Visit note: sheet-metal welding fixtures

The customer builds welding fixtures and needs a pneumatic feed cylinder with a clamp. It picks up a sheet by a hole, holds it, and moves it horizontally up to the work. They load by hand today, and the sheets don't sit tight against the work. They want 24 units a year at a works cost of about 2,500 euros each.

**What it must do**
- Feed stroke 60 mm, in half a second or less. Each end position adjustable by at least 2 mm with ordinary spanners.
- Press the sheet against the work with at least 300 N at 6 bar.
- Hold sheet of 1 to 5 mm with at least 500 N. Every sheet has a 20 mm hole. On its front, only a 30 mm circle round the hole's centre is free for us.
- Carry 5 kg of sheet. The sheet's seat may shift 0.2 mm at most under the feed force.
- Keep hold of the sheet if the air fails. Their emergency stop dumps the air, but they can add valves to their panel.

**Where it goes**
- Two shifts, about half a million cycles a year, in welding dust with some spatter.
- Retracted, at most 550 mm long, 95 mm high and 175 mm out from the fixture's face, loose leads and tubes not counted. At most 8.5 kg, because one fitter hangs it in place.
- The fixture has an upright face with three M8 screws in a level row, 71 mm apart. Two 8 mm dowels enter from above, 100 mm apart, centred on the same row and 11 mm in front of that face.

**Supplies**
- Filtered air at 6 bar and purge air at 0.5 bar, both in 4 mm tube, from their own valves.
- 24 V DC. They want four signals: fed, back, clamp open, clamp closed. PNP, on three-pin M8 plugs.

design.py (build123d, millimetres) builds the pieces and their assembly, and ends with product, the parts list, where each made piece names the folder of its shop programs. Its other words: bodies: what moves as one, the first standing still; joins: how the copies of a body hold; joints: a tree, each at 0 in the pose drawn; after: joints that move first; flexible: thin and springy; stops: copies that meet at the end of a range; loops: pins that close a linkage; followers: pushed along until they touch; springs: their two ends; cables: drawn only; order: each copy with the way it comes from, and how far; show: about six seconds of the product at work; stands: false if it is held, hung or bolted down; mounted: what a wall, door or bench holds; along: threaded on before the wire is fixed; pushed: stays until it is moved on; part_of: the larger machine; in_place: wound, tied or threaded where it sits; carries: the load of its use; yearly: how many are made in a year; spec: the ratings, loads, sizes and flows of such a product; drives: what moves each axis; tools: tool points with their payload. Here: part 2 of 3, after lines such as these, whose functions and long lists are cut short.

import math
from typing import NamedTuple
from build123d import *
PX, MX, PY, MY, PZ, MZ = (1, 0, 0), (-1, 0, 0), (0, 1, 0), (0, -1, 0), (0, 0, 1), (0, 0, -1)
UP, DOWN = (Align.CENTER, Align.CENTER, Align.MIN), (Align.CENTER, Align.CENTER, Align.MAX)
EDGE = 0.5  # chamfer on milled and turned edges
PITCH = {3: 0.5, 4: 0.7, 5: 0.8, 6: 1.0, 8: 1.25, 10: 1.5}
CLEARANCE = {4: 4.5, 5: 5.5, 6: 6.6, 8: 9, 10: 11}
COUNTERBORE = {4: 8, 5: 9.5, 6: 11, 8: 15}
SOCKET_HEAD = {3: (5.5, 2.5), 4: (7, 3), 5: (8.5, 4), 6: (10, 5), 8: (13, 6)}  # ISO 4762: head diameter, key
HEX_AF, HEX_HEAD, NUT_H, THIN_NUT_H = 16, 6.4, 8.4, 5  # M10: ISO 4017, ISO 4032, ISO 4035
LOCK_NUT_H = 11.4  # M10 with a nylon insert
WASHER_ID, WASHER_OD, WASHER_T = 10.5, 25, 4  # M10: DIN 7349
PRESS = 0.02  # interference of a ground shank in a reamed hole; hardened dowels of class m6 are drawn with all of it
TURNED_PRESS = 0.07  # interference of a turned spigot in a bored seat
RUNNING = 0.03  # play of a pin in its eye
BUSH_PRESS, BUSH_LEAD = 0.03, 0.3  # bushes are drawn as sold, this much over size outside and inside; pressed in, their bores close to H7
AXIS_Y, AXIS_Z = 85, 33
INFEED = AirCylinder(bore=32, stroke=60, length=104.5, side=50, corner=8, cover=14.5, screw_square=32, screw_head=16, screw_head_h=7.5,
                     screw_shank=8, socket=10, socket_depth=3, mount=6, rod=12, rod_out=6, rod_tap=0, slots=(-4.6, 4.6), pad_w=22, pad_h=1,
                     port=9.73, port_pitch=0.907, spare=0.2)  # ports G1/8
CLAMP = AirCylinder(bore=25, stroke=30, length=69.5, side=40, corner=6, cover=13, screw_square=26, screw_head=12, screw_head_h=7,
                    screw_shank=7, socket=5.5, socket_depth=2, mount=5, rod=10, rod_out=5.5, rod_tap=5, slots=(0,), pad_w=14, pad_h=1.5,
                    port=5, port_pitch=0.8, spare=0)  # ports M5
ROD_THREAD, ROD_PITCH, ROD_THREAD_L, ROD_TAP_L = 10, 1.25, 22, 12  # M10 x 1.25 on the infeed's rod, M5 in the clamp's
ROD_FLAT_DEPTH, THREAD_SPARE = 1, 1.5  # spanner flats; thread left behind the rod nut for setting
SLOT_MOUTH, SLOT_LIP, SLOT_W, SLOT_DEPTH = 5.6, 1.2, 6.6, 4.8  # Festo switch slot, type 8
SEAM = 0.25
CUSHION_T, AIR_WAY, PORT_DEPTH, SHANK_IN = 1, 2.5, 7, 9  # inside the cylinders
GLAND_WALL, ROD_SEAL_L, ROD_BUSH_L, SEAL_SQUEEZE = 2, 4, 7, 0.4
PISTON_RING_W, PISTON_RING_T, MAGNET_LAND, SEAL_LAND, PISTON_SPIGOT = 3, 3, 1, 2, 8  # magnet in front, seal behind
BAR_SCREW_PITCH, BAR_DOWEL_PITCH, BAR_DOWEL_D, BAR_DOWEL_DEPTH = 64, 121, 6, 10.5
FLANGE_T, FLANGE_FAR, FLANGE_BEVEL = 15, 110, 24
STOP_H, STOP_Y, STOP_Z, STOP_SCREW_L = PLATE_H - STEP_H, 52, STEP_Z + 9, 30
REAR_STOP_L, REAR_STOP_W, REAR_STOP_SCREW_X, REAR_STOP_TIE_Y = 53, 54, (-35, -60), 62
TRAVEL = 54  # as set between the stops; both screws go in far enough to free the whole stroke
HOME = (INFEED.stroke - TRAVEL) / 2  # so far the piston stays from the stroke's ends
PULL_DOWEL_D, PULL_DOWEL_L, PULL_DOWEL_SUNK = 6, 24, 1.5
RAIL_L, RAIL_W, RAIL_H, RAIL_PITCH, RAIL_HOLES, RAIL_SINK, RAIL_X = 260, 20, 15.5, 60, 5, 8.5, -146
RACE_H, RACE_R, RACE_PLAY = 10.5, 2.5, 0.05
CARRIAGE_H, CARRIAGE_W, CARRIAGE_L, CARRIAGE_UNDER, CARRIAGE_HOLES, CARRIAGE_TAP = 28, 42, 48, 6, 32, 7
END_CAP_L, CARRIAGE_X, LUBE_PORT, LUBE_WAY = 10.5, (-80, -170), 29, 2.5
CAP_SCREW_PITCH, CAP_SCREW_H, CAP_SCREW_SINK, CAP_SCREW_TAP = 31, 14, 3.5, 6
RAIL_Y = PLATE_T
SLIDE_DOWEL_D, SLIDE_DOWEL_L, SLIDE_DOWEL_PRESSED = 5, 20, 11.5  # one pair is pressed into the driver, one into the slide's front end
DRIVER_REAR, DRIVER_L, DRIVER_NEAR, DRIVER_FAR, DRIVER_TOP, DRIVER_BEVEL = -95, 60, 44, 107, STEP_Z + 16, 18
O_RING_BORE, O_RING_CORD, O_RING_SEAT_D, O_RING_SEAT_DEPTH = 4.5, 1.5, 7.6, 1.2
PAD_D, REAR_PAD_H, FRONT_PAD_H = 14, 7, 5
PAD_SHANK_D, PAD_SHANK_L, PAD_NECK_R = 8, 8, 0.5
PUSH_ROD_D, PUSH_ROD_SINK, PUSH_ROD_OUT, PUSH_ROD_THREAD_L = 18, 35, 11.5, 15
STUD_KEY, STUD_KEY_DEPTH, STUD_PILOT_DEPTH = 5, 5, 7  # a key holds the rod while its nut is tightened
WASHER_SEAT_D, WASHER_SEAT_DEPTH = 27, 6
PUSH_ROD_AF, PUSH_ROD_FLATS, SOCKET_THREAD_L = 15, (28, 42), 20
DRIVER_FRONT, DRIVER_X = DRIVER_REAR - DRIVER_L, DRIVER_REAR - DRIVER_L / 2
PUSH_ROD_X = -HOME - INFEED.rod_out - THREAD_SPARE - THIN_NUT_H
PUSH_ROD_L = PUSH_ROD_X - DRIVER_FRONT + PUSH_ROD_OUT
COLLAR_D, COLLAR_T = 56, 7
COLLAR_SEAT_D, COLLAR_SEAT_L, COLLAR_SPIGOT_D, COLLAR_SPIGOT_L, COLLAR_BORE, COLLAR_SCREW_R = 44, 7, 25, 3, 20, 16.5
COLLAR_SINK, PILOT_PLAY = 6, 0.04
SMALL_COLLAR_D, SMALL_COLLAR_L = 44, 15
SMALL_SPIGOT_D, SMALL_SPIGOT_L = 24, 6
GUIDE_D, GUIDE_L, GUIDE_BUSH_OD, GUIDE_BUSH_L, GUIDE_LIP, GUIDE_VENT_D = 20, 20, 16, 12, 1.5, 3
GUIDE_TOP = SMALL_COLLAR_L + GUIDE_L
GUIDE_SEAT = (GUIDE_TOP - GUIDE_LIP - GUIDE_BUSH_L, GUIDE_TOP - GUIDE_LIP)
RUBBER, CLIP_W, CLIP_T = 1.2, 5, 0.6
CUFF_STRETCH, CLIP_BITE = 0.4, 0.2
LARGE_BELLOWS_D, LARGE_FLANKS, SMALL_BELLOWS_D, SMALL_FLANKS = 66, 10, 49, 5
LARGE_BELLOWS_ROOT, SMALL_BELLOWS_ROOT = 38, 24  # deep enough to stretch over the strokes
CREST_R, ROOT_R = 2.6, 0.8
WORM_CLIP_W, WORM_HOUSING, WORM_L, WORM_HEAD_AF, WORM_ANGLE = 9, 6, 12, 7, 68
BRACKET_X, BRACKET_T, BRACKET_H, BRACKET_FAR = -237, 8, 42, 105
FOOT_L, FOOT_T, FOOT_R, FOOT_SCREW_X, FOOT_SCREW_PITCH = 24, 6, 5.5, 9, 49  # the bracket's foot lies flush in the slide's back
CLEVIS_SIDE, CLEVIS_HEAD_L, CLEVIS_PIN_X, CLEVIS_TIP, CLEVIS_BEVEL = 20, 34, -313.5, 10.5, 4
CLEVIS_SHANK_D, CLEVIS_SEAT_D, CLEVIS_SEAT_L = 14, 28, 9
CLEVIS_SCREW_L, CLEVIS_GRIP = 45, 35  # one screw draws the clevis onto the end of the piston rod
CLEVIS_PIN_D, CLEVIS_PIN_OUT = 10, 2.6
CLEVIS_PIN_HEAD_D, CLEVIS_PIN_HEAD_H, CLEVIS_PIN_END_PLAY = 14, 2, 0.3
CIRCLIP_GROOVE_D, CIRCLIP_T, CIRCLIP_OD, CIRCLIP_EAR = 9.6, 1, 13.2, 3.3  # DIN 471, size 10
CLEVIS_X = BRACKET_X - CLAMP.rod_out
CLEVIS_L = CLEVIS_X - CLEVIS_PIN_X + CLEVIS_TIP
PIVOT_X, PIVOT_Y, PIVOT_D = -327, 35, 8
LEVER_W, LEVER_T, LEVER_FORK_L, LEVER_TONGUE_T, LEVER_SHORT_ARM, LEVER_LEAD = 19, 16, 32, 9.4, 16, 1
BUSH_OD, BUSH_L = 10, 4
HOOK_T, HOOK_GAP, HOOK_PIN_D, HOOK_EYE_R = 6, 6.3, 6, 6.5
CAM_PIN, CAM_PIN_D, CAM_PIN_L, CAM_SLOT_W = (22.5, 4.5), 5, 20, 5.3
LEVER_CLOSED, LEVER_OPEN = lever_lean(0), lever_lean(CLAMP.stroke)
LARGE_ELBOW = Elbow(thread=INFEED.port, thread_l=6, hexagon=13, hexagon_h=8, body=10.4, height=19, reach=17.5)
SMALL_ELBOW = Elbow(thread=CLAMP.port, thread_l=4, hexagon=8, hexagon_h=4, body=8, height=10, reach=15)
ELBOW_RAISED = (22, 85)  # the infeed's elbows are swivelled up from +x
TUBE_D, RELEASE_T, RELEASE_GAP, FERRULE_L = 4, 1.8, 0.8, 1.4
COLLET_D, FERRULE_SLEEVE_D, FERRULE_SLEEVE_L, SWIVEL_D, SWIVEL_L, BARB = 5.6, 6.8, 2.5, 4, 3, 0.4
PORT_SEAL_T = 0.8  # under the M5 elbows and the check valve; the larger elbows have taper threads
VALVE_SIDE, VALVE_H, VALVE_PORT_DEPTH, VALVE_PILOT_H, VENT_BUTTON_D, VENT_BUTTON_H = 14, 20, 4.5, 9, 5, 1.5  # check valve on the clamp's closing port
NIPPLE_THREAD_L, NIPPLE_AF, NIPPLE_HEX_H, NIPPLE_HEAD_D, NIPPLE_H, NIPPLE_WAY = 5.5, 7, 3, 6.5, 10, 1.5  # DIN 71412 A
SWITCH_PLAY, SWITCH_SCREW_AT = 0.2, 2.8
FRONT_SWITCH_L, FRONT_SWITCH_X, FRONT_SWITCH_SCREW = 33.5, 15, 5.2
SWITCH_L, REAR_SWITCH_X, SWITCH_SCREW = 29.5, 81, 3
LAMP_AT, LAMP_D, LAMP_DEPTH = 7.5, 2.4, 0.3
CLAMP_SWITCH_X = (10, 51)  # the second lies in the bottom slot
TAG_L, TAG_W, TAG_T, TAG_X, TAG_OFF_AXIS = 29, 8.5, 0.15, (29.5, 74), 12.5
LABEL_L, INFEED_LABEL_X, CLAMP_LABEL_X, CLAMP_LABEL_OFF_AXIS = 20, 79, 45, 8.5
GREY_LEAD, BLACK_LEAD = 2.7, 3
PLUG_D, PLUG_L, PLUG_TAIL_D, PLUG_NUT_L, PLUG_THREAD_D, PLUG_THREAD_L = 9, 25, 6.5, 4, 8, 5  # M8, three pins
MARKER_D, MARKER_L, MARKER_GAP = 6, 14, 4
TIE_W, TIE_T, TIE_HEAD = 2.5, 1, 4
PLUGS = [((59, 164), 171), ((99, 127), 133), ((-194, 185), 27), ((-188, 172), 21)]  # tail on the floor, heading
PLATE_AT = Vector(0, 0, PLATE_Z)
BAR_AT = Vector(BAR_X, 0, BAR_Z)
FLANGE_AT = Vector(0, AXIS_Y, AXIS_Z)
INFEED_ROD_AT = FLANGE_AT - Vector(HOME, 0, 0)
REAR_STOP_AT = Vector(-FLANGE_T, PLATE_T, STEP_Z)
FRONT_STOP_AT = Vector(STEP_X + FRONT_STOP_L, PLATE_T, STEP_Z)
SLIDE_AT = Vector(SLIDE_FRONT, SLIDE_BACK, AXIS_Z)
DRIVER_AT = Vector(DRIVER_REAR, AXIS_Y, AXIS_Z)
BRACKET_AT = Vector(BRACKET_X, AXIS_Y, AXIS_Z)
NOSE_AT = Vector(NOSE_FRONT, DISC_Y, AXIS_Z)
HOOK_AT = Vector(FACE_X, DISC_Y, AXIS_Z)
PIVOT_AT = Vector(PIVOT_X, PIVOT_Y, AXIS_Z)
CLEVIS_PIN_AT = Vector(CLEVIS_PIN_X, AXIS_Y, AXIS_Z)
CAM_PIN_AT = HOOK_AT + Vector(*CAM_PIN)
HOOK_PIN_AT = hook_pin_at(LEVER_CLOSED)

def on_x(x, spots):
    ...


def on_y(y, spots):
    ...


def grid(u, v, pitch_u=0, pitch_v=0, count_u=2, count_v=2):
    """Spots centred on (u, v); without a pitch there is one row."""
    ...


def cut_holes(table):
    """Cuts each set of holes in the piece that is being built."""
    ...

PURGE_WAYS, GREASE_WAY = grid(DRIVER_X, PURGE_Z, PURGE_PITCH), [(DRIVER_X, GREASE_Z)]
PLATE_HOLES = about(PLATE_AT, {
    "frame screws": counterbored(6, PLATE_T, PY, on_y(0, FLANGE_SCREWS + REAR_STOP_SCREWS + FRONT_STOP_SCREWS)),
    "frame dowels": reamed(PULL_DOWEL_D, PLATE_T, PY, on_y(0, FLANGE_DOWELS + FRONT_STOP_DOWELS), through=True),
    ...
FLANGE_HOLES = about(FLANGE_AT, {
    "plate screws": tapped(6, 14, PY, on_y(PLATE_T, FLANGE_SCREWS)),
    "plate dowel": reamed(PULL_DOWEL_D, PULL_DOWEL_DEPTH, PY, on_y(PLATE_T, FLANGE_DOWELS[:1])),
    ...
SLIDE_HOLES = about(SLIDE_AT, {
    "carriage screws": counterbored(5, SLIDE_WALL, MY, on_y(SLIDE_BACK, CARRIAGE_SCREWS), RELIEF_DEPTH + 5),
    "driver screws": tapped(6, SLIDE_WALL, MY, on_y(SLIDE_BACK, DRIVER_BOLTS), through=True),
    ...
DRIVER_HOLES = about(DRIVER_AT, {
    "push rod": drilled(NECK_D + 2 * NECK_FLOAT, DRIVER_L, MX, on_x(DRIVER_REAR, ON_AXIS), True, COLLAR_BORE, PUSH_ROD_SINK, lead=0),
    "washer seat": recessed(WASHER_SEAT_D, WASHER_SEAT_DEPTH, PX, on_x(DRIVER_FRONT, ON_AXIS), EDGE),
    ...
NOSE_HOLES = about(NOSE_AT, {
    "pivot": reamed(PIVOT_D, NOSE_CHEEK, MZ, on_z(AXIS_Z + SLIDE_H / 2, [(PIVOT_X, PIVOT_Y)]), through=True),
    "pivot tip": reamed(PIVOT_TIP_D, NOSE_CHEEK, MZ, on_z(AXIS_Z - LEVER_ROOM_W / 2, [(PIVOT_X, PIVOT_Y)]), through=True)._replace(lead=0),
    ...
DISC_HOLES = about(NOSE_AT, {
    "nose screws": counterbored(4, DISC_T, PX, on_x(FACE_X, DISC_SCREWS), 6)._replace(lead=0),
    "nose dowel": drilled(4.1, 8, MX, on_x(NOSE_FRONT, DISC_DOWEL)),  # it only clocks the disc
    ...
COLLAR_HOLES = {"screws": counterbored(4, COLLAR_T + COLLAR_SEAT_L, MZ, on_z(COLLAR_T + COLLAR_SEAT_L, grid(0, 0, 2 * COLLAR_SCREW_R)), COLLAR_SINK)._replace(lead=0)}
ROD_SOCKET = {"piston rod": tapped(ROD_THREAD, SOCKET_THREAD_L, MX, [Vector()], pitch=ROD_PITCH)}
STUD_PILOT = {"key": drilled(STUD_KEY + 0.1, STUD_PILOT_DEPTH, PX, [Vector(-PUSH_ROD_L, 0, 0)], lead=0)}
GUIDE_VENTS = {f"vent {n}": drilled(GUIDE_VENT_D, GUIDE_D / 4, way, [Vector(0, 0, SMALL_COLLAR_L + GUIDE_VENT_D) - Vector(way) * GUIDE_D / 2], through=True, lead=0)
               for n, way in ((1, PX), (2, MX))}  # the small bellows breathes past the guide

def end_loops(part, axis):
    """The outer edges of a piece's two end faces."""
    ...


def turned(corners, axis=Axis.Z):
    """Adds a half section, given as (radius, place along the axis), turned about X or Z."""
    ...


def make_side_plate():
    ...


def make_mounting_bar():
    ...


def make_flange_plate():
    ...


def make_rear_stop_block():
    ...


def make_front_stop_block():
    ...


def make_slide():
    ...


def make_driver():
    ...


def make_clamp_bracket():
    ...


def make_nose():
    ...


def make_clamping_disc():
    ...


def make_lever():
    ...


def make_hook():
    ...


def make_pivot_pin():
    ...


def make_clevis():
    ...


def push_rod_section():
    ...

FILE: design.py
def make_push_rod():
    with BuildPart() as rod:
        turned(push_rod_section(), Axis.X)
        with Locations(*[(-sum(PUSH_ROD_FLATS) / 2, side * (PUSH_ROD_AF + PUSH_ROD_D) / 2, 0) for side in (1, -1)]):  # spanner flats
            Box(PUSH_ROD_FLATS[1] - PUSH_ROD_FLATS[0], PUSH_ROD_D, PUSH_ROD_D, mode=Mode.SUBTRACT)
        cut_holes(ROD_SOCKET | STUD_PILOT)
        with BuildSketch(Plane.YZ.offset(-PUSH_ROD_L)):  # socket for the key
            RegularPolygon(STUD_KEY / 2, 6, major_radius=False)
        extrude(amount=STUD_KEY_DEPTH, mode=Mode.SUBTRACT)
    return rod.part


def large_collar_section():
    bore, spigot, rim, seat, top = COLLAR_BORE / 2, (COLLAR_SPIGOT_D - PILOT_PLAY) / 2, COLLAR_D / 2, COLLAR_SEAT_D / 2, COLLAR_T + COLLAR_SEAT_L
    return [(bore, -COLLAR_SPIGOT_L), (spigot - EDGE, -COLLAR_SPIGOT_L), (spigot, EDGE - COLLAR_SPIGOT_L), (spigot, 0), (rim - EDGE, 0), (rim, EDGE),
            (rim, COLLAR_T - EDGE), (rim - EDGE, COLLAR_T), (seat, COLLAR_T), (seat, top - EDGE), (seat - EDGE, top), (bore, top)]


def make_large_collar():
    with BuildPart() as collar:
        turned(large_collar_section())
        cut_holes(COLLAR_HOLES)
    return collar.part


def small_collar_section():
    """Its outside, from the spigot to the end of the guide."""
    spigot, seat, guide = (SMALL_SPIGOT_D + TURNED_PRESS) / 2, SMALL_COLLAR_D / 2, GUIDE_D / 2
    return [(spigot - EDGE, -SMALL_SPIGOT_L), (spigot, 2 * EDGE - SMALL_SPIGOT_L), (spigot, 0), (seat - EDGE, 0), (seat, EDGE), (seat, SMALL_COLLAR_L - EDGE),
            (seat - EDGE, SMALL_COLLAR_L), (guide, SMALL_COLLAR_L), (guide, GUIDE_TOP - EDGE), (guide - EDGE, GUIDE_TOP)]


def guide_bore():
    """The same way inside: room, lead-in, seat of the bush, and the lip that it stops on."""
    seat, lip = GUIDE_BUSH_OD / 2, (CLEVIS_SHANK_D + EDGE) / 2
    return [(seat + EDGE, -SMALL_SPIGOT_L), (seat + EDGE, GUIDE_SEAT[0] - 2 * EDGE), (seat, GUIDE_SEAT[0]), (seat, GUIDE_SEAT[1]), (lip, GUIDE_SEAT[1]), (lip, GUIDE_TOP)]


def make_small_collar():
    with BuildPart() as collar:
        turned(small_collar_section() + guide_bore()[::-1])
        cut_holes(GUIDE_VENTS)
    return collar.part


def stop_pad_section(height):
    shank, head = (PAD_SHANK_D + PRESS) / 2, PAD_D / 2
    return [(0, -PAD_SHANK_L), (shank - EDGE, -PAD_SHANK_L), (shank, 2 * EDGE - PAD_SHANK_L), (shank, 0), (head, 0), (head, height - EDGE), (head - EDGE, height), (0, height)]


def make_rear_stop_pad():
    with BuildPart() as pad:
        turned(stop_pad_section(REAR_PAD_H))
        fillet(pad.edges().filter_by(GeomType.CIRCLE).sort_by_distance((0, 0, 0))[0], PAD_NECK_R)
    return pad.part


def make_front_stop_pad():
    with BuildPart() as pad:
        turned(stop_pad_section(FRONT_PAD_H))
        fillet(pad.edges().filter_by(GeomType.CIRCLE).sort_by_distance((0, 0, 0))[0], PAD_NECK_R)
    return pad.part


# ================================================================ Bought: cylinders


def along_x(x):
    """A plane across a cylinder's axis."""
    return Plane.YZ.offset(x)


def cylinder_profile(c):
    with BuildSketch() as profile:
        RectangleRounded(c.side, c.side, c.corner)
        with Locations((c.side / 2, 0)):
            Trapezoid(c.pad_w + 2 * c.pad_h, c.pad_h, 45, rotation=-90, align=(Align.CENTER, Align.MIN))
        with PolarLocations(c.side / 2, 3, start_angle=90, angular_range=270):
            with Locations(*[(0, offset) for offset in c.slots]):
                Rectangle(SLOT_DEPTH, SLOT_MOUTH, align=(Align.MAX, Align.CENTER), mode=Mode.SUBTRACT)
            with Locations(*[(-SLOT_LIP, offset) for offset in c.slots]):
                Rectangle(SLOT_DEPTH - SLOT_LIP, SLOT_W, align=(Align.MAX, Align.CENTER), mode=Mode.SUBTRACT)
    return profile.sketch


def make_barrel(c):
    with BuildPart() as barrel:
        extrude(along_x(c.cover) * cylinder_profile(c), c.length - 2 * c.cover, dir=PX)
        chamfer(end_loops(barrel, Axis.X), SEAM)
        with BuildSketch(along_x(0)):
            Circle(c.bore / 2)
            with GridLocations(c.screw_square, c.screw_square, 2, 2):
                Circle(CLEARANCE[c.mount - 1] / 2)
        extrude(amount=c.length, mode=Mode.SUBTRACT)
        with Locations(along_x(c.cover), along_x(c.length - c.cover)):
            with GridLocations(c.screw_square, c.screw_square, 2, 2):
                Cylinder(c.screw_shank / 2, 2 * SHANK_IN, mode=Mode.SUBTRACT)
    return barrel.part


def make_cover(c, front):
    """An end cover: its outer face is at x = 0, the barrel lies toward +x."""
    duct = (c.bore + c.rod) / 4
    with BuildPart() as cover:
        extrude(along_x(0) * cylinder_profile(c), c.cover, dir=PX)
        with BuildSketch(along_x(0)):  # the corners are cut away round the screw heads
            with PolarLocations(0, 4):
                with Locations((c.screw_square / 2, c.screw_square / 2)):
                    Circle(c.screw_head / 2 + 0.4)
                    with Locations((-c.screw_head / 5, -c.screw_head / 5)):
                        Rectangle(c.screw_head, c.screw_head, align=Align.MIN)
        extrude(amount=c.screw_head_h, mode=Mode.SUBTRACT)
        with BuildSketch(along_x(0)):
            with GridLocations(c.screw_square, c.screw_square, 2, 2):
                Circle(c.screw_shank / 2)
        extrude(amount=c.cover, mode=Mode.SUBTRACT)
        with Locations(Plane((c.cover / 2, c.side / 2 + c.pad_h, 0), z_dir=PY)):  # port and duct
            Cylinder(c.port / 2, PORT_DEPTH, align=DOWN, mode=Mode.SUBTRACT)
            Cylinder(AIR_WAY / 2, c.side / 2 + c.pad_h - duct, align=DOWN, mode=Mode.SUBTRACT)
        with Locations(Plane((c.cover, duct + 0.5, 0), z_dir=PX)):
            Cylinder(AIR_WAY / 2, (c.cover + AIR_WAY) / 2 + 0.3, align=DOWN, mode=Mode.SUBTRACT)
        if front:
            with Locations(along_x(0)):  # gland
                Cylinder(c.rod / 2 + GLAND_WALL, ROD_SEAL_L + ROD_BUSH_L, align=UP, mode=Mode.SUBTRACT)
                Cylinder(c.rod / 2 + 0.3, c.cover, align=UP, mode=Mode.SUBTRACT)
    return cover.part


def make_corner_screw(c):
    """A cover screw with a twelve-point socket and a female mounting thread; its head's face is at z = 0."""
    with BuildPart() as screw:
        Cylinder(c.screw_head / 2, c.screw_head_h - 0.2, align=DOWN)
        chamfer(screw.edges().sort_by(Axis.Z)[-1], EDGE)
        Cylinder(c.screw_shank / 2, c.cover + SHANK_IN - 1, align=DOWN)
        with BuildSketch():
            for turn in (0, 30):
                RegularPolygon(c.socket / 2, 6, major_radius=False, rotation=turn)
        extrude(amount=-c.socket_depth, mode=Mode.SUBTRACT)
        Cylinder(c.mount / 2, c.cover, align=DOWN, mode=Mode.SUBTRACT)
        Hole((c.mount - PITCH[c.mount]) / 2)
    return screw.part


def piston_ends(c):
    """Front and rear face of the piston, with the rod drawn in."""
    return c.cover + CUSHION_T + c.spare + c.stroke, c.length - c.cover - CUSHION_T - c.spare


def make_piston_rod(c):
    front, rear = piston_ends(c)
    tip, thread = -c.rod_out - ROD_THREAD_L, ROD_THREAD / 2
    male = [(0, tip), (thread - 0.8, tip), (thread, tip + 0.8), (thread, -c.rod_out)]
    female = [(0, ROD_TAP_L - c.rod_out), (c.rod_tap / 2, ROD_TAP_L - c.rod_out), (c.rod_tap / 2, -c.rod_out), (c.rod / 2 - 0.3, -c.rod_out)]
    with BuildPart() as rod:
        turned([*(female if c.rod_tap else male), (c.rod / 2, 1 - c.rod_out), (c.rod / 2, front),
                (PISTON_SPIGOT / 2, front), (PISTON_SPIGOT / 2, rear), (0, rear)], Axis.X)
        with Locations(*[(-c.rod_out, 0, side * (c.rod - ROD_FLAT_DEPTH)) for side in (1, -1)]):
            Box(c.rod_out - 1, c.rod, c.rod, align=(Align.MIN, Align.CENTER, Align.CENTER), mode=Mode.SUBTRACT)
    return rod.part


def make_piston(c):
    front, rear = piston_ends(c)
    with BuildPart() as piston:
        with Locations(along_x(front)):
            Cylinder(c.bore / 2 - 0.1, rear - front, align=UP)
            Hole(PISTON_SPIGOT / 2)
        with BuildSketch(along_x(front + MAGNET_LAND), along_x(rear - SEAL_LAND - PISTON_RING_W)):  # grooves for magnet and seal
            Circle(c.bore / 2)
            Circle(c.bore / 2 - PISTON_RING_T, mode=Mode.SUBTRACT)
        extrude(amount=PISTON_RING_W, mode=Mode.SUBTRACT)
    return piston.part


def make_ring(bore, outside, length):
    """Bushes, seals, cushions, washers, cuffs and sleeves; they stand on z = 0."""
    with BuildPart() as ring:
        with BuildSketch():
            Circle(outside / 2)
            Circle(bore / 2, mode=Mode.SUBTRACT)
        extrude(amount=length)
    return ring.part


def make_bush(bore, outside, length):
    """A plain bush as sold, with lead-ins at both ends; it stands on z = 0."""
    with BuildPart() as bush:
        Cylinder((outside + BUSH_PRESS) / 2, length, align=UP)
        Hole((bore + BUSH_PRESS) / 2)
        chamfer(bush.edges().filter_by(GeomType.CIRCLE), BUSH_LEAD)
    return bush.part


def swivel(e, mode):
    """The barbed spigot on which an elbow turns."""
    with Locations((0, 0, e.hexagon_h + SWIVEL_L)):
        Cylinder(SWIVEL_D / 2, SWIVEL_L, align=DOWN, mode=mode)
        Cone(SWIVEL_D / 2 + BARB, SWIVEL_D / 2, SWIVEL_L / 2, align=DOWN, mode=mode)


def make_elbow_base(e):
    with BuildPart() as base:
        Cylinder(e.thread / 2, e.thread_l, align=DOWN)
        Cylinder(e.hexagon / 2 - 0.3, e.hexagon_h / 4, align=UP)
        with BuildSketch(Plane.XY.offset(e.hexagon_h / 4)):
            RegularPolygon(e.hexagon / 2, 6, major_radius=False)
        extrude(amount=e.hexagon_h * 3 / 4)
        swivel(e, Mode.ADD)
        Hole(AIR_WAY / 2)
    return base.part


def make_elbow_body(e):
    bend, end = e.body / 2 - 0.7, e.reach - RELEASE_T - RELEASE_GAP - FERRULE_L
    arm = Plane((0, 0, e.height), z_dir=PX)
    with BuildPart() as body:
        with Locations((0, 0, e.height)):
            Sphere(bend)
            Cylinder(bend, e.height - e.hexagon_h, align=DOWN)
        with Locations((0, 0, e.hexagon_h)):
            Cylinder(e.body / 2, max(e.height - e.hexagon_h - e.body / 2 - 0.3, 0.5), align=UP)
        with Locations(arm):
            Cylinder(bend, end, align=UP)
        with Locations(arm.offset(end)):
            Cylinder(e.body / 2, end - 3, align=DOWN)
            Cylinder(TUBE_D / 2, end - 3.5, align=DOWN, mode=Mode.SUBTRACT)
            Cylinder(FERRULE_SLEEVE_D / 2, FERRULE_SLEEVE_L + 2, align=DOWN, mode=Mode.SUBTRACT)
            Cylinder(AIR_WAY / 2 + 0.1, end + AIR_WAY / 2 + 0.2, align=DOWN, mode=Mode.SUBTRACT)
        Cylinder(AIR_WAY / 2, e.height, align=UP, mode=Mode.SUBTRACT)
        swivel(e, Mode.SUBTRACT)
    return body.part


def make_ferrule(e):
    """The steel sleeve in an elbow's mouth; its rim stands on z = 0."""
    with BuildPart() as ferrule:
        Cylinder(e.body / 2, FERRULE_L, align=UP)
        Cylinder(FERRULE_SLEEVE_D / 2, FERRULE_SLEEVE_L, align=DOWN)
        Hole(COLLET_D / 2)
    return ferrule.part


def make_release_ring(e):
    """The blue ring that lets the tube go; its face is at z = 0."""
    with BuildPart() as ring:
        Cylinder(e.body / 2, RELEASE_T, align=DOWN)
        fillet(ring.edges().sort_by(Axis.Z)[-1], RELEASE_T / 2)
        with Locations((0, 0, -RELEASE_T - RELEASE_GAP - FERRULE_L - FERRULE_SLEEVE_L)):
            Cylinder(COLLET_D / 2, RELEASE_GAP + FERRULE_L + FERRULE_SLEEVE_L, align=UP)
            Cone(COLLET_D / 2, COLLET_D / 2 + BARB, 1, align=DOWN)
        Hole(TUBE_D / 2)
    return ring.part


def make_check_valve():
    """It stands on z = 0 with its supply port on top, its pilot port toward +x and the hand vent's button toward +y."""
    with BuildPart() as valve:
        Box(VALVE_SIDE, VALVE_SIDE, VALVE_H, align=UP)
        chamfer(valve.edges().filter_by(Axis.Z), EDGE)
        Cylinder(CLAMP.port / 2, SMALL_ELBOW.thread_l, align=DOWN)
        with Locations(Plane((0, VALVE_SIDE / 2, VALVE_PILOT_H), z_dir=PY)):
            Cylinder(VENT_BUTTON_D / 2, VENT_BUTTON_H, align=UP)
        with Locations(Plane((0, 0, VALVE_H), z_dir=PZ), Plane((VALVE_SIDE / 2, 0, VALVE_PILOT_H), z_dir=PX)):
            Cylinder(CLAMP.port / 2, VALVE_PORT_DEPTH, align=DOWN, mode=Mode.SUBTRACT)
        Hole(AIR_WAY / 2)
    return valve.part


def make_grease_nipple():
    with BuildPart() as nipple:
        Cylinder(3, NIPPLE_THREAD_L, align=DOWN)
        with BuildSketch():
            RegularPolygon(NIPPLE_AF / 2, 6, major_radius=False)
        extrude(amount=NIPPLE_HEX_H)
        Cylinder(NIPPLE_HEAD_D / 3, NIPPLE_H - 1, align=UP)
        with Locations((0, 0, NIPPLE_H - NIPPLE_HEAD_D / 2)):
            Sphere(NIPPLE_HEAD_D / 2)
        Hole(NIPPLE_WAY / 2)
    return nipple.part


# ================================================================ Bought: switches and plugs


def make_switch(length, screw, lamp=False):
    """A T-slot switch on the slot's floor; its screw is near x = 0, its lead leaves at +x."""
    with BuildPart() as switch:
        with BuildSketch(Plane.YZ):
            Rectangle(SLOT_MOUTH - SWITCH_PLAY, SLOT_DEPTH - SWITCH_PLAY, align=(Align.CENTER, Align.MIN))
            Rectangle(SLOT_W - SWITCH_PLAY, SLOT_DEPTH - SLOT_LIP, align=(Align.CENTER, Align.MIN))
        extrude(amount=length)
        with Locations((SWITCH_SCREW_AT, 0, SLOT_DEPTH - SWITCH_PLAY)):
            CounterBoreHole(1, screw / 2, 1)
        if lamp:
            with Locations((LAMP_AT, 0, SLOT_DEPTH - SWITCH_PLAY)):
                Cylinder(LAMP_D / 2, LAMP_DEPTH, align=DOWN, mode=Mode.SUBTRACT)
    return switch.part


def make_switch_screw(head):
    """Its tip is at z = 0, on the slot's floor."""
    with BuildPart() as screw:
        Cylinder(1, SLOT_DEPTH - 1, align=UP)
        with Locations((0, 0, SLOT_DEPTH)):
            Cylinder(head / 2, 1 + SWITCH_PLAY, align=DOWN)
        with BuildSketch(Plane.XY.offset(SLOT_DEPTH)):
            RegularPolygon(head / 4, 6, major_radius=False)
        extrude(amount=-0.8, mode=Mode.SUBTRACT)
    return screw.part


def make_tag(length):
    with BuildPart() as tag:
        Box(length, TAG_W, TAG_T, align=UP)
    return tag.part


def make_cable_tie():
    """Round a marker sleeve, with its head toward +x."""
    with BuildPart() as tie:
        Cylinder(MARKER_D / 2 + TIE_T, TIE_W)
        with Locations((MARKER_D / 2, 0, 0)):
            Box(TIE_HEAD, TIE_HEAD, TIE_HEAD, align=(Align.MIN, Align.CENTER, Align.CENTER))
        Hole(MARKER_D / 2)
    return tie.part


def make_plug_body():
    """The lead enters at z = 0."""
    with BuildPart() as plug:
        turned([(0, 0), (PLUG_TAIL_D / 2, 0), (PLUG_D / 2, PLUG_L * 0.4), (PLUG_D / 2, PLUG_L - 1), (PLUG_D / 2 - 1, PLUG_L), (0, PLUG_L)])
    return plug.part


def make_plug_nut():
    with BuildPart() as nut:
        Cylinder(PLUG_D / 2, PLUG_NUT_L, align=UP)
        chamfer(nut.edges().filter_by(GeomType.CIRCLE), EDGE)
        Cylinder(PLUG_THREAD_D / 2, PLUG_NUT_L + PLUG_THREAD_L, align=UP)
        with Locations((0, 0, PLUG_NUT_L)):
            Cylinder(PLUG_THREAD_D / 2 - 1.2, PLUG_THREAD_L, align=UP, mode=Mode.SUBTRACT)
            with PolarLocations(1.7, 3, angular_range=270):
                Cylinder(0.5, PLUG_THREAD_L - 1, align=UP)
    return nut.part


# ================================================================ Bought: guide, bellows and clips


def rail_section(play=0):
    """Across the rail, with its base on z = 0 and a race in each flank."""
    with BuildSketch(Plane.YZ) as section:
        Rectangle(RAIL_W + 2 * play, RAIL_H + play, align=(Align.CENTER, Align.MIN))
        chamfer(section.vertices(), 1)
        with Locations((RAIL_W / 2, RACE_H), (-RAIL_W / 2, RACE_H)):
            Circle(RACE_R - play, mode=Mode.SUBTRACT)
    return section.sketch


def make_rail():
    with BuildPart() as rail:
        extrude(rail_section(), RAIL_L / 2, both=True)
        with Locations((0, 0, RAIL_H)):
            with GridLocations(RAIL_PITCH, 0, RAIL_HOLES, 1):
                CounterBoreHole(3, COUNTERBORE[5] / 2, RAIL_SINK)
    return rail.part


def cap_screw_seats(out):
    """Places on the two screws of an end cap, that far from the carriage's +x end."""
    return [Plane(spot, z_dir=PX).location for spot in on_x(CARRIAGE_L / 2 + out, grid(0, CAP_SCREW_H, CAP_SCREW_PITCH))]


def make_carriage():
    with BuildPart() as block:
        with Locations((0, 0, CARRIAGE_UNDER)):
            Box(CARRIAGE_L, CARRIAGE_W, CARRIAGE_H - CARRIAGE_UNDER, align=UP)
        chamfer(block.edges().filter_by(Axis.X), EDGE)
        extrude(rail_section(RACE_PLAY), CARRIAGE_L, both=True, mode=Mode.SUBTRACT)
        with Locations((0, 0, CARRIAGE_H)):
            with GridLocations(CARRIAGE_HOLES, CARRIAGE_HOLES, 2, 2):
                Hole(5 / 2, CARRIAGE_TAP)
        with PolarLocations(0, 2):
            with Locations(*cap_screw_seats(0)):
                Cylinder(3 / 2, CAP_SCREW_TAP, align=DOWN, mode=Mode.SUBTRACT)
    return block.part


def make_end_cap():
    """Ball return and wiper at the +x end of a carriage, with the top grease port."""
    with BuildPart() as cap:
        with Locations((CARRIAGE_L / 2, 0, CARRIAGE_UNDER)):
            Box(END_CAP_L, CARRIAGE_W - 1, CARRIAGE_H - CARRIAGE_UNDER, align=(Align.MIN, Align.CENTER, Align.MIN))
        chamfer(cap.edges().filter_by(Axis.X), 2)
        extrude(rail_section(RACE_PLAY), CARRIAGE_L, both=True, mode=Mode.SUBTRACT)
        with Locations((LUBE_PORT, 0, CARRIAGE_H)):
            Hole(LUBE_WAY / 2)
        with Locations(*cap_screw_seats(END_CAP_L)):
            CounterBoreHole(1.7, 3, CAP_SCREW_SINK)
    return cap.part


def make_bellows(length, outside, root, flanks, first_seat, last_seat):
    """The folds between two cuffs, from z = 0. With an odd number of flanks, the first runs inward."""
    half, rise = length / flanks, (outside - root) / 2 - CREST_R - ROOT_R
    slope = math.atan2(half, rise) - math.asin((CREST_R + ROOT_R) / math.hypot(half, rise))
    valley, apex = root / 2 + ROOT_R - ROOT_R / math.sin(slope), outside / 2 - CREST_R + CREST_R / math.sin(slope)
    zigzag = [(apex if (flanks - k) % 2 else valley, half * k) for k in range(flanks + 1)]
    first, last = first_seat / 2 + RUBBER, last_seat / 2 + RUBBER
    start, stop = abs(first - zigzag[0][0]) * math.tan(slope), (last - valley) * math.tan(slope)
    with BuildPart() as bellows:
        with BuildSketch(Plane.XZ) as wall:
            Polygon((-half, -half), (first, -half), (first, start), *zigzag[1:-1], (last, length - stop), (last, length + half), (-half, length + half), align=None)
            fillet([v for v in wall.vertices() if v.X > outside / 2], CREST_R)
            fillet([v for v in wall.vertices() if abs(v.X - valley) < 1e-6], ROOT_R)
            add(offset(wall.face(), -RUBBER, mode=Mode.PRIVATE), mode=Mode.SUBTRACT)
            Rectangle(outside, length, align=Align.MIN, mode=Mode.INTERSECT)
        revolve(axis=Axis.Z)
    return bellows.part


def make_cuff(seat, length):
    return make_ring(seat - CUFF_STRETCH, seat + 2 * RUBBER, length)


def make_ear_clip(seat):
    inside = seat / 2 + RUBBER - CLIP_BITE
    with BuildPart() as clip:
        with BuildSketch():
            with Locations((inside + 1, 0)):
                RectangleRounded(4, 7, 1.2)
                RectangleRounded(4 - 2 * CLIP_T, 7 - 2 * CLIP_T, 0.6, mode=Mode.SUBTRACT)
            Circle(inside + CLIP_T)
            Circle(inside, mode=Mode.SUBTRACT)
        extrude(amount=CLIP_W)
    return clip.part


def make_worm_clip():
    inside = SMALL_COLLAR_D / 2 + RUBBER - CLIP_BITE
    worm = Plane((inside + WORM_HOUSING / 2, 0, WORM_CLIP_W / 2), x_dir=PX, z_dir=MY)
    with BuildPart() as clip:
        Cylinder(inside + CLIP_T, WORM_CLIP_W, align=UP)
        with BuildSketch(worm):
            RectangleRounded(WORM_HOUSING, WORM_CLIP_W, 2)
        extrude(amount=WORM_L / 2, both=True)
        with BuildSketch(worm.offset(WORM_L / 2)):
            RegularPolygon(WORM_HEAD_AF / 2, 6, major_radius=False, rotation=30)
        extrude(amount=4)
        with Locations(worm.offset(WORM_L / 2 + 4)):
            Box(WORM_HEAD_AF, 1.2, 3, mode=Mode.SUBTRACT)
        Hole(inside)
    return clip.part


# ================================================================ Bought: fasteners


def shank(size, length):
    turned([(0, -length), (size / 2 - 0.6, -length), (size / 2, 0.6 - length), (size / 2, 0), (0, 0)])


def hexagon(height):
    """An M10 hexagon on z = 0, its corners chamfered at 30 degrees."""
    corner, flat = HEX_AF / math.sqrt(3), HEX_AF / 2
    turned([(0, 0), (flat, 0), (corner, 0.75), (corner, height - 0.75), (flat, height), (0, height)])
    with BuildSketch() as flats:
        RegularPolygon(flat, 6, major_radius=False)
    extrude(flats.sketch, height, mode=Mode.INTERSECT)


def make_socket_screw(size, length):
    head, key = SOCKET_HEAD[size]
    with BuildPart() as screw:
        Cylinder(head / 2, size, align=UP)
        chamfer(screw.edges().sort_by(Axis.Z)[-1], size / 12)
        with BuildSketch(Plane.XY.offset(size)):
            RegularPolygon(key / 2, 6, major_radius=False)
        extrude(amount=-0.55 * size, mode=Mode.SUBTRACT)
        shank(size, length)
    return screw.part


def make_stop_screw():
    with BuildPart() as screw:
        hexagon(HEX_HEAD)
        shank(10, STOP_SCREW_L)
    return screw.part


def make_nut(height):
    with BuildPart() as nut:
        hexagon(height)
        Hole(10 / 2)
    return nut.part


def make_lock_nut():
    with BuildPart() as nut:
        hexagon(NUT_H)
        with Locations((0, 0, NUT_H)):
            Cone(HEX_AF / 2 - 0.5, HEX_AF / 2 - 1.6, LOCK_NUT_H - NUT_H, align=UP)
        Hole(10 / 2)
    return nut.part


def make_dowel(d, length):
    with BuildPart() as dowel:
        Cylinder(d / 2, length, align=UP)
        chamfer(dowel.edges().filter_by(GeomType.CIRCLE), d / 10)
    return dowel.part


def make_pull_dowel():
    """Its M4 pulling thread opens at z = 0."""
    with BuildPart() as dowel:
        Cylinder((PULL_DOWEL_D + PRESS) / 2, PULL_DOWEL_L, align=DOWN)
        chamfer(dowel.edges().sort_by(Axis.Z)[0], 0.8)
        CounterSinkHole(1.65, 2.3, 9, 90)
    return dowel.part

def make_clevis_pin():
    """The flank of its groove is at z = 0."""
    pin, groove, head = CLEVIS_PIN_D / 2, CIRCLIP_GROOVE_D / 2, -CLEVIS_SIDE - CLEVIS_PIN_END_PLAY
    with BuildPart() as bolt:
        turned([(0, head - CLEVIS_PIN_HEAD_H), (CLEVIS_PIN_HEAD_D / 2, head - CLEVIS_PIN_HEAD_H), (CLEVIS_PIN_HEAD_D / 2, head), (pin, head), (pin, 0), (groove, 0),
                (groove, CIRCLIP_T + 0.1), (pin, CIRCLIP_T + 0.1), (pin, CLEVIS_PIN_OUT - EDGE), (pin - EDGE, CLEVIS_PIN_OUT), (0, CLEVIS_PIN_OUT)])
    return bolt.part


def make_circlip():
    ears = [(CIRCLIP_GROOVE_D / 2 + CIRCLIP_EAR / 2, side * (CIRCLIP_EAR / 2 + 0.3)) for side in (1, -1)]
    with BuildPart() as circlip:
        with BuildSketch():
            with Locations((-0.3, 0)):
                Circle(CIRCLIP_OD / 2)
            with Locations(*ears):
                Circle(CIRCLIP_EAR / 2)
                Circle(0.7, mode=Mode.SUBTRACT)
            Circle(CIRCLIP_GROOVE_D / 2, mode=Mode.SUBTRACT)
            Rectangle(CIRCLIP_OD, 0.8, align=(Align.MIN, Align.CENTER), mode=Mode.SUBTRACT)
        extrude(amount=CIRCLIP_T)
    return circlip.part


def make_o_ring():
    with BuildPart() as ring:
        Torus((O_RING_BORE + O_RING_CORD) / 2, O_RING_CORD / 2)
    return ring.part


# ================================================================ Places


def facing(at, way, across=None):
    """A place whose z points that way."""
    return Plane(Vector(at), x_dir=across or (PY if abs(Vector(way).X) > 0.9 else PX), z_dir=way).location


def on_axis(x, way=MX, across=None):
    return facing((x, AXIS_Y, AXIS_Z), way, across)


def seats(holes, origin=Vector(), depth=None):
    """Places down in a set of holes, looking out: the floors of their counterbores, or that depth."""
    way = Vector(holes.way)
    return [facing(origin + spot + way * (holes.sink_depth if depth is None else depth), -way) for spot in holes.at]


def dowel_seats(holes, origin=Vector()):
    return seats(holes, origin, holes.size_depth)


def corner_seats(c, at, x, way):
    return [facing(at + Vector(x, y, z), way) for y, z in grid(0, 0, c.screw_square, c.screw_square)]


def port_seats(c, at, raised):
    """Each port's elbow, swivelled up from +x by its angle."""
    return [facing(at + Vector(x, c.side / 2 + c.pad_h, 0), PY, Vector(PX).rotate(Axis.Y, -angle)) for x, angle in zip((c.cover / 2, c.length - c.cover / 2), raised)]


def arm_of(place, e, back):
    return place * facing((e.reach - back, 0, e.height), PX)


def slot_seat(c, at, x, slot, lead_way, up=PZ):
    return facing(at + Vector(x, slot, 0) + Vector(up) * (c.side / 2 - SLOT_DEPTH), up, lead_way)


LARGE_CUFFS = (-FLANGE_T - COLLAR_T, DRIVER_REAR + COLLAR_T + COLLAR_SEAT_L)  # rear ends along x
LARGE_FOLDS_ENDS = (LARGE_CUFFS[0] - COLLAR_SEAT_L, LARGE_CUFFS[1])
SMALL_FOLDS_ENDS = (BRACKET_X - BRACKET_T - SMALL_COLLAR_L, CLEVIS_X - CLEVIS_L + CLEVIS_HEAD_L + CLEVIS_SEAT_L)
SMALL_CUFF_L = SMALL_COLLAR_L - 1
REAR_STOP_FACE, FRONT_STOP_FACE = DRIVER_REAR + REAR_PAD_H, DRIVER_FRONT - FRONT_PAD_H - TRAVEL
INFEED_ELBOWS = port_seats(INFEED, FLANGE_AT, ELBOW_RAISED)
CLOSING_PORT, OPENING_PORT = port_seats(CLAMP, BRACKET_AT, (-30, -150))
CHECK_VALVE = facing(CLOSING_PORT.position + Vector(0, PORT_SEAL_T, 0), PY, PX)
SMALL_PORTS = [CLOSING_PORT * Location((0, 0, PORT_SEAL_T + VALVE_H)), OPENING_PORT, *[facing(spot, PY, PZ) for spot in on_y(DRIVER_FAR, PURGE_WAYS)],
               CHECK_VALVE * facing((VALVE_SIDE / 2, 0, VALVE_PILOT_H), PX, MY)]  # the first is on top of the check valve, the last its pilot port
SMALL_ELBOWS = [place * Location((0, 0, PORT_SEAL_T)) for place in SMALL_PORTS]
FRONT_SWITCH = slot_seat(INFEED, FLANGE_AT, FRONT_SWITCH_X, INFEED.slots[0], PX)
SWITCHES = [slot_seat(INFEED, FLANGE_AT, REAR_SWITCH_X, INFEED.slots[1], MX),
            slot_seat(CLAMP, BRACKET_AT, CLAMP_SWITCH_X[0], 0, PX), slot_seat(CLAMP, BRACKET_AT, CLAMP_SWITCH_X[1], 0, MX, MZ)]
PLUG_WAYS = [Vector(PX).rotate(Axis.Z, heading) for _, heading in PLUGS]
PLUG_TAILS = [Vector(*tail, PLUG_D / 2) for tail, _ in PLUGS]
PLUG_SEATS = [facing(tail, way, PZ) for tail, way in zip(PLUG_TAILS, PLUG_WAYS)]
CARRIAGES = [facing((x, RAIL_Y, AXIS_Z), PY) for x in CARRIAGE_X]
END_CAPS = [place * Rotation(0, 0, turn) for place in CARRIAGES for turn in (0, 180)]

if __name__ == "__main__":
    m3x12, m4x12, m4x16, m4x20, m4x75 = (make_socket_screw(*size) for size in ((3, 12), (4, 12), (4, 16), (4, 20), (4, 75)))
    m5x10, m5x16, m5x40, m6x20, m6x45, m8x20 = (make_socket_screw(*size) for size in ((5, 10), (5, 16), (5, 40), (6, 20), (6, 45), (8, 20)))
    dowel_4, dowel_5, dowel_6, pull_dowel = make_dowel(4, 14), make_dowel(SLIDE_DOWEL_D, SLIDE_DOWEL_L), make_dowel(BAR_DOWEL_D, 20), make_pull_dowel()
    stop_screw, stop_nut, collar, o_ring = make_stop_screw(), make_nut(NUT_H), make_large_collar(), make_o_ring()
    carriage, end_cap, bush = make_carriage(), make_end_cap(), make_bush(PIVOT_D, BUSH_OD, BUSH_L)
    tag, label, tie = make_tag(TAG_L), make_tag(LABEL_L), make_cable_tie()
    infeed_screw, clamp_screw = make_corner_screw(INFEED), make_corner_screw(CLAMP)
    infeed_cushion, clamp_cushion = (make_ring(c.bore - 6, c.bore, CUSHION_T) for c in (INFEED, CLAMP))
    large_base, large_body, large_release = make_elbow_base(LARGE_ELBOW), make_elbow_body(LARGE_ELBOW), make_release_ring(LARGE_ELBOW)
    small_base, small_body, small_release = make_elbow_base(SMALL_ELBOW), make_elbow_body(SMALL_ELBOW), make_release_ring(SMALL_ELBOW)
    large_ferrule, small_ferrule, port_seal = make_ferrule(LARGE_ELBOW), make_ferrule(SMALL_ELBOW), make_ring(CLAMP.port + 0.1, SMALL_ELBOW.hexagon, PORT_SEAL_T)
    large_cuff, large_clip = make_cuff(COLLAR_SEAT_D, COLLAR_SEAT_L), make_ear_clip(COLLAR_SEAT_D)
    switch, switch_screw = make_switch(SWITCH_L, SWITCH_SCREW, lamp=True), make_switch_screw(SWITCH_SCREW)
    plug_body, plug_nut, marker = make_plug_body(), make_plug_nut(), make_ring(BLACK_LEAD, MARKER_D, MARKER_L)
    ferrule_back = RELEASE_T + RELEASE_GAP + FERRULE_L
    infeed_piston, clamp_piston = [x - HOME for x in piston_ends(INFEED)], [BRACKET_X + x for x in piston_ends(CLAMP)]
    o_ring_depth = O_RING_SEAT_DEPTH / 2

    assembly = Compound(children=[
        Location(PLATE_AT) * make_side_plate(),  # Side plate-1
        Location(BAR_AT) * make_mounting_bar(),  # Mounting bar-1
        Location(FLANGE_AT) * make_flange_plate(),  # Flange plate-1
        Location(REAR_STOP_AT) * make_rear_stop_block(),  # Rear stop block-1
        Location(FRONT_STOP_AT) * make_front_stop_block(),  # Front stop block-1
        *[place * m6x20 for place in seats(PLATE_HOLES["frame screws"], PLATE_AT) + seats(FLANGE_HOLES["stop block screw"], FLANGE_AT)],  # Frame screw
        *[place * pull_dowel for place in seats(PLATE_HOLES["frame dowels"], PLATE_AT, depth=PULL_DOWEL_SUNK)],  # Pull dowel
        *[place * m8x20 for place in seats(PLATE_HOLES["bar screws"], PLATE_AT)],  # Bar screw
        *[place * dowel_6 for place in dowel_seats(PLATE_HOLES["bar dowels"], PLATE_AT)],  # Bar dowel
        facing((REAR_STOP_FACE + HEX_HEAD, STOP_Y, STOP_Z), MX) * stop_screw,  # Stop screw-1
        facing((FRONT_STOP_FACE - HEX_HEAD, STOP_Y, STOP_Z), PX, PZ) * stop_screw,  # Stop screw-2
        facing((-FLANGE_T - REAR_STOP_L, STOP_Y, STOP_Z), MX) * stop_nut,  # Stop nut-1
        facing((FRONT_STOP_AT.X, STOP_Y, STOP_Z), PX) * stop_nut,  # Stop nut-2
        facing((RAIL_X, RAIL_Y, AXIS_Z), PY) * make_rail(),  # Rail-1
        *[place * m5x16 for place in seats(PLATE_HOLES["rail screws"], PLATE_AT, depth=RAIL_SINK - RAIL_H)],  # Rail screw

        Location(FLANGE_AT) * make_barrel(INFEED),  # Infeed barrel-1
        Location(FLANGE_AT) * make_cover(INFEED, front=True),  # Infeed front cover-1
        Location(FLANGE_AT + Vector(INFEED.length, 0, 0), (0, 180, 0)) * make_cover(INFEED, front=False),  # Infeed rear cover-1
        *[place * infeed_screw for place in corner_seats(INFEED, FLANGE_AT, 0.2, MX) + corner_seats(INFEED, FLANGE_AT, INFEED.length - 0.2, PX)],  # Infeed corner screw
        *[on_axis(x, PX) * infeed_cushion for x in (INFEED.cover, INFEED.length - INFEED.cover - CUSHION_T)],  # Infeed cushion
        on_axis(0, PX) * make_ring(INFEED.rod - 2 * SEAL_SQUEEZE, INFEED.rod + 2 * GLAND_WALL, ROD_SEAL_L),  # Infeed rod seal-1
        on_axis(ROD_SEAL_L, PX) * make_ring(INFEED.rod + 2 * RUNNING, INFEED.rod + 2 * GLAND_WALL, ROD_BUSH_L),  # Infeed rod bush-1
        Location(INFEED_ROD_AT) * make_piston_rod(INFEED),  # Infeed rod-1
        Location(INFEED_ROD_AT) * make_piston(INFEED),  # Infeed piston-1
        on_axis(infeed_piston[1] - SEAL_LAND) * make_ring(INFEED.bore - 2 * PISTON_RING_T, INFEED.bore + 2 * SEAL_SQUEEZE, PISTON_RING_W),  # Infeed piston seal-1
        on_axis(infeed_piston[0] + MAGNET_LAND, PX) * make_ring(INFEED.bore - 2 * PISTON_RING_T, INFEED.bore - 1, PISTON_RING_W),  # Infeed magnet-1
        *[place * m6x20 for place in seats(FLANGE_HOLES["cylinder screws"], FLANGE_AT)],  # Cylinder screw
        *[place * large_base for place in INFEED_ELBOWS],  # Elbow base
        *[place * large_body for place in INFEED_ELBOWS],  # Elbow body
        *[arm_of(place, LARGE_ELBOW, ferrule_back) * large_ferrule for place in INFEED_ELBOWS],  # Elbow ferrule
        *[arm_of(place, LARGE_ELBOW, 0) * large_release for place in INFEED_ELBOWS],  # Elbow release ring
        *[Location((x, AXIS_Y + side * TAG_OFF_AXIS, AXIS_Z + INFEED.side / 2)) * tag for x, side in zip(TAG_X, (-1, 1))],  # Tag
        Location(FLANGE_AT + Vector(INFEED_LABEL_X, -TAG_OFF_AXIS, INFEED.side / 2)) * label,  # Rating plate-1

        on_axis(PUSH_ROD_X, PX) * make_nut(THIN_NUT_H),  # Rod nut-1
        Location((PUSH_ROD_X, AXIS_Y, AXIS_Z)) * make_push_rod(),  # Push rod-1
        on_axis(DRIVER_FRONT + WASHER_SEAT_DEPTH) * make_ring(WASHER_ID, WASHER_OD, WASHER_T),  # Push rod washer-1
        on_axis(DRIVER_FRONT + WASHER_SEAT_DEPTH - WASHER_T) * make_lock_nut(),  # Push rod nut-1
        on_axis(-FLANGE_T) * collar,  # Large collar-1
        on_axis(DRIVER_REAR, PX) * collar,  # Large collar-2
        *[end * place * m4x16 for end in (on_axis(-FLANGE_T), on_axis(DRIVER_REAR, PX)) for place in seats(COLLAR_HOLES["screws"])],  # Collar screw
        on_axis(LARGE_FOLDS_ENDS[0]) * make_bellows(LARGE_FOLDS_ENDS[0] - LARGE_FOLDS_ENDS[1], LARGE_BELLOWS_D, LARGE_BELLOWS_ROOT, LARGE_FLANKS, COLLAR_SEAT_D, COLLAR_SEAT_D),  # Large bellows-1
        *[on_axis(x) * large_cuff for x in LARGE_CUFFS],  # Large cuff
        *[on_axis(x - 1, MX, MZ) * large_clip for x in LARGE_CUFFS],  # Large clip

        Location(SLIDE_AT) * make_slide(),  # Slide-1
        *[place * carriage for place in CARRIAGES],  # Carriage
        *[place * end_cap for place in END_CAPS],  # Carriage end cap
        *[place * seat * m3x12 for place in END_CAPS for seat in cap_screw_seats(END_CAP_L - CAP_SCREW_SINK)],  # End cap screw
        *[place * m5x10 for place in seats(SLIDE_HOLES["carriage screws"], SLIDE_AT)],  # Carriage screw
        *[place * o_ring for name in ("grease seals", "purge ways") for place in seats(SLIDE_HOLES[name], SLIDE_AT, o_ring_depth)],  # O-ring
        Location(DRIVER_AT) * make_driver(),  # Driver-1
        *[place * m6x45 for place in seats(DRIVER_HOLES["slide screws"], DRIVER_AT)],  # Driver screw
        *[place * dowel_5 for place in dowel_seats(DRIVER_HOLES["slide dowels"], DRIVER_AT) + dowel_seats(SLIDE_HOLES["nose dowels"], SLIDE_AT)],  # Slide dowel
        seats(DRIVER_HOLES["rear pad"], DRIVER_AT)[0] * make_rear_stop_pad(),  # Rear stop pad-1
        seats(DRIVER_HOLES["front pad"], DRIVER_AT)[0] * make_front_stop_pad(),  # Front stop pad-1
        seats(DRIVER_HOLES["grease port"], DRIVER_AT)[0] * make_grease_nipple(),  # Grease nipple-1
        CHECK_VALVE * make_check_valve(),  # Check valve-1
        *[place * port_seal for place in SMALL_PORTS + [CLOSING_PORT]],  # Port sealing ring
        *[place * small_base for place in SMALL_ELBOWS],  # Small elbow base
        *[place * small_body for place in SMALL_ELBOWS],  # Small elbow body
        *[arm_of(place, SMALL_ELBOW, ferrule_back) * small_ferrule for place in SMALL_ELBOWS],  # Small elbow ferrule
        *[arm_of(place, SMALL_ELBOW, 0) * small_release for place in SMALL_ELBOWS],  # Small elbow release ring

        Location(BRACKET_AT) * make_clamp_bracket(),  # Clamp bracket-1
        *[place * m4x12 for place in seats(SLIDE_HOLES["bracket screws"], SLIDE_AT, -FOOT_T)],  # Bracket screw
        *[place * dowel_4 for place in dowel_seats(SLIDE_HOLES["bracket dowel"], SLIDE_AT) + dowel_seats(NOSE_HOLES["disc dowel"], NOSE_AT)],  # Small dowel
        Location(BRACKET_AT) * make_barrel(CLAMP),  # Clamp barrel-1
        Location(BRACKET_AT) * make_cover(CLAMP, front=True),  # Clamp front cover-1
        Location(BRACKET_AT + Vector(CLAMP.length, 0, 0), (0, 180, 0)) * make_cover(CLAMP, front=False),  # Clamp rear cover-1
        *[place * clamp_screw for place in corner_seats(CLAMP, BRACKET_AT, 0.2, MX) + corner_seats(CLAMP, BRACKET_AT, CLAMP.length - 0.2, PX)],  # Clamp corner screw
        *[on_axis(BRACKET_X + x, PX) * clamp_cushion for x in (CLAMP.cover, CLAMP.length - CLAMP.cover - CUSHION_T)],  # Clamp cushion
        on_axis(BRACKET_X, PX) * make_ring(CLAMP.rod - 2 * SEAL_SQUEEZE, CLAMP.rod + 2 * GLAND_WALL, ROD_SEAL_L),  # Clamp rod seal-1
        on_axis(BRACKET_X + ROD_SEAL_L, PX) * make_ring(CLAMP.rod + 2 * RUNNING, CLAMP.rod + 2 * GLAND_WALL, ROD_BUSH_L),  # Clamp rod bush-1
        Location(BRACKET_AT) * make_piston_rod(CLAMP),  # Clamp rod-1
        Location(BRACKET_AT) * make_piston(CLAMP),  # Clamp piston-1
        on_axis(clamp_piston[1] - SEAL_LAND) * make_ring(CLAMP.bore - 2 * PISTON_RING_T, CLAMP.bore + 2 * SEAL_SQUEEZE, PISTON_RING_W),  # Clamp piston seal-1
        on_axis(clamp_piston[0] + MAGNET_LAND, PX) * make_ring(CLAMP.bore - 2 * PISTON_RING_T, CLAMP.bore - 1, PISTON_RING_W),  # Clamp magnet-1
        *[place * m4x75 for place in corner_seats(CLAMP, BRACKET_AT, CLAMP.length - 0.2, PX)],  # Through screw
        Location(BRACKET_AT + Vector(CLAMP_LABEL_X, -CLAMP_LABEL_OFF_AXIS, CLAMP.side / 2)) * label,  # Rating plate-2
        on_axis(BRACKET_X - BRACKET_T) * make_small_collar(),  # Small collar-1
        on_axis(BRACKET_X - BRACKET_T - GUIDE_SEAT[0]) * make_bush(CLEVIS_SHANK_D, GUIDE_BUSH_OD, GUIDE_BUSH_L),  # Guide bush-1
        on_axis(SMALL_FOLDS_ENDS[0]) * make_bellows(SMALL_FOLDS_ENDS[0] - SMALL_FOLDS_ENDS[1], SMALL_BELLOWS_D, SMALL_BELLOWS_ROOT, SMALL_FLANKS, SMALL_COLLAR_D, CLEVIS_SEAT_D),  # Small bellows-1
        on_axis(SMALL_FOLDS_ENDS[0], PX) * make_cuff(SMALL_COLLAR_D, SMALL_CUFF_L),  # Collar cuff-1
        on_axis(SMALL_FOLDS_ENDS[1]) * make_cuff(CLEVIS_SEAT_D, CLEVIS_SEAT_L),  # Clevis cuff-1
        on_axis(SMALL_FOLDS_ENDS[0] + 3, PX, Vector(PY).rotate(Axis.X, WORM_ANGLE)) * Rotation(180, 0, 0) * Location((0, 0, -WORM_CLIP_W)) * make_worm_clip(),  # Worm clip-1
        on_axis(SMALL_FOLDS_ENDS[1] - 2, MX, MZ) * make_ear_clip(CLEVIS_SEAT_D),  # Small clip-1
        Location((CLEVIS_X, AXIS_Y, AXIS_Z)) * make_clevis(),  # Clevis-1
        on_axis(CLEVIS_X - CLEVIS_GRIP) * make_socket_screw(CLAMP.rod_tap, CLEVIS_SCREW_L),  # Clevis screw-1
        Location(CLEVIS_PIN_AT + Vector(0, 0, CLEVIS_SIDE / 2)) * make_clevis_pin(),  # Clevis pin-1
        Location(CLEVIS_PIN_AT + Vector(0, 0, CLEVIS_SIDE / 2)) * make_circlip(),  # Circlip-1

        Location(NOSE_AT) * make_nose(),  # Nose-1
        *[place * m5x40 for place in seats(NOSE_HOLES["screw heads"], NOSE_AT)],  # Nose screw
        Location(NOSE_AT) * make_clamping_disc(),  # Clamping disc-1
        *[place * m4x20 for place in seats(DISC_HOLES["nose screws"], NOSE_AT)],  # Disc screw
        Location(PIVOT_AT, (0, 0, -LEVER_CLOSED)) * make_lever(),  # Lever-1
        *[facing(PIVOT_AT + Vector(way) * (LEVER_T / 2 - BUSH_L), way) * bush for way in (PZ, MZ)],  # Lever bush
        Location(PIVOT_AT) * make_pivot_pin(),  # Pivot pin-1
        Location(HOOK_AT) * make_hook(),  # Hook-1
        Location(HOOK_PIN_AT - Vector(0, 0, LEVER_T / 2)) * make_dowel(HOOK_PIN_D + PRESS, LEVER_T),  # Hook pin-1
        Location(CAM_PIN_AT - Vector(0, 0, CAM_PIN_L / 2)) * make_dowel(CAM_PIN_D + PRESS, CAM_PIN_L),  # Cam pin-1

        FRONT_SWITCH * make_switch(FRONT_SWITCH_L, FRONT_SWITCH_SCREW),  # Front switch-1
        FRONT_SWITCH * Location((SWITCH_SCREW_AT, 0, 0)) * make_switch_screw(FRONT_SWITCH_SCREW),  # Front switch screw-1
        *[place * switch for place in SWITCHES],  # Switch
        *[place * Location((SWITCH_SCREW_AT, 0, 0)) * switch_screw for place in SWITCHES],  # Switch screw
        *[place * plug_body for place in PLUG_SEATS],  # Plug
        *[place * Location((0, 0, PLUG_L)) * plug_nut for place in PLUG_SEATS],  # Plug nut
        *[place * Location((0, 0, -MARKER_GAP - MARKER_L)) * marker for place in PLUG_SEATS],  # Marker sleeve
        *[place * Location((0, 0, -MARKER_GAP - MARKER_L / 2)) * tie for place in PLUG_SEATS],  # Cable tie
    ])


# ================================================================ Product


def copies(piece, *numbers):
    return [f"{piece}-{n}" for n in numbers]


def upto(piece, last, first=1):
    return copies(piece, *range(first, last + 1))


def ones(*pieces):
    return [f"{piece}-1" for piece in pieces]


def made(folder, material, finish, threads=()):
    return {"folder": folder, "material": material, "finish": finish, "threads": list(threads)}


def part_of(unit, material, finish, grams=None, threads=()):
    return {"bought": unit, "material": material, "finish": finish, "threads": list(threads)} | ({"grams": grams} if grams else {})


def thread(male, d, pitch, start, end):
    return {"male": male, "d": d, "pitch": pitch, "from": start, "to": end}
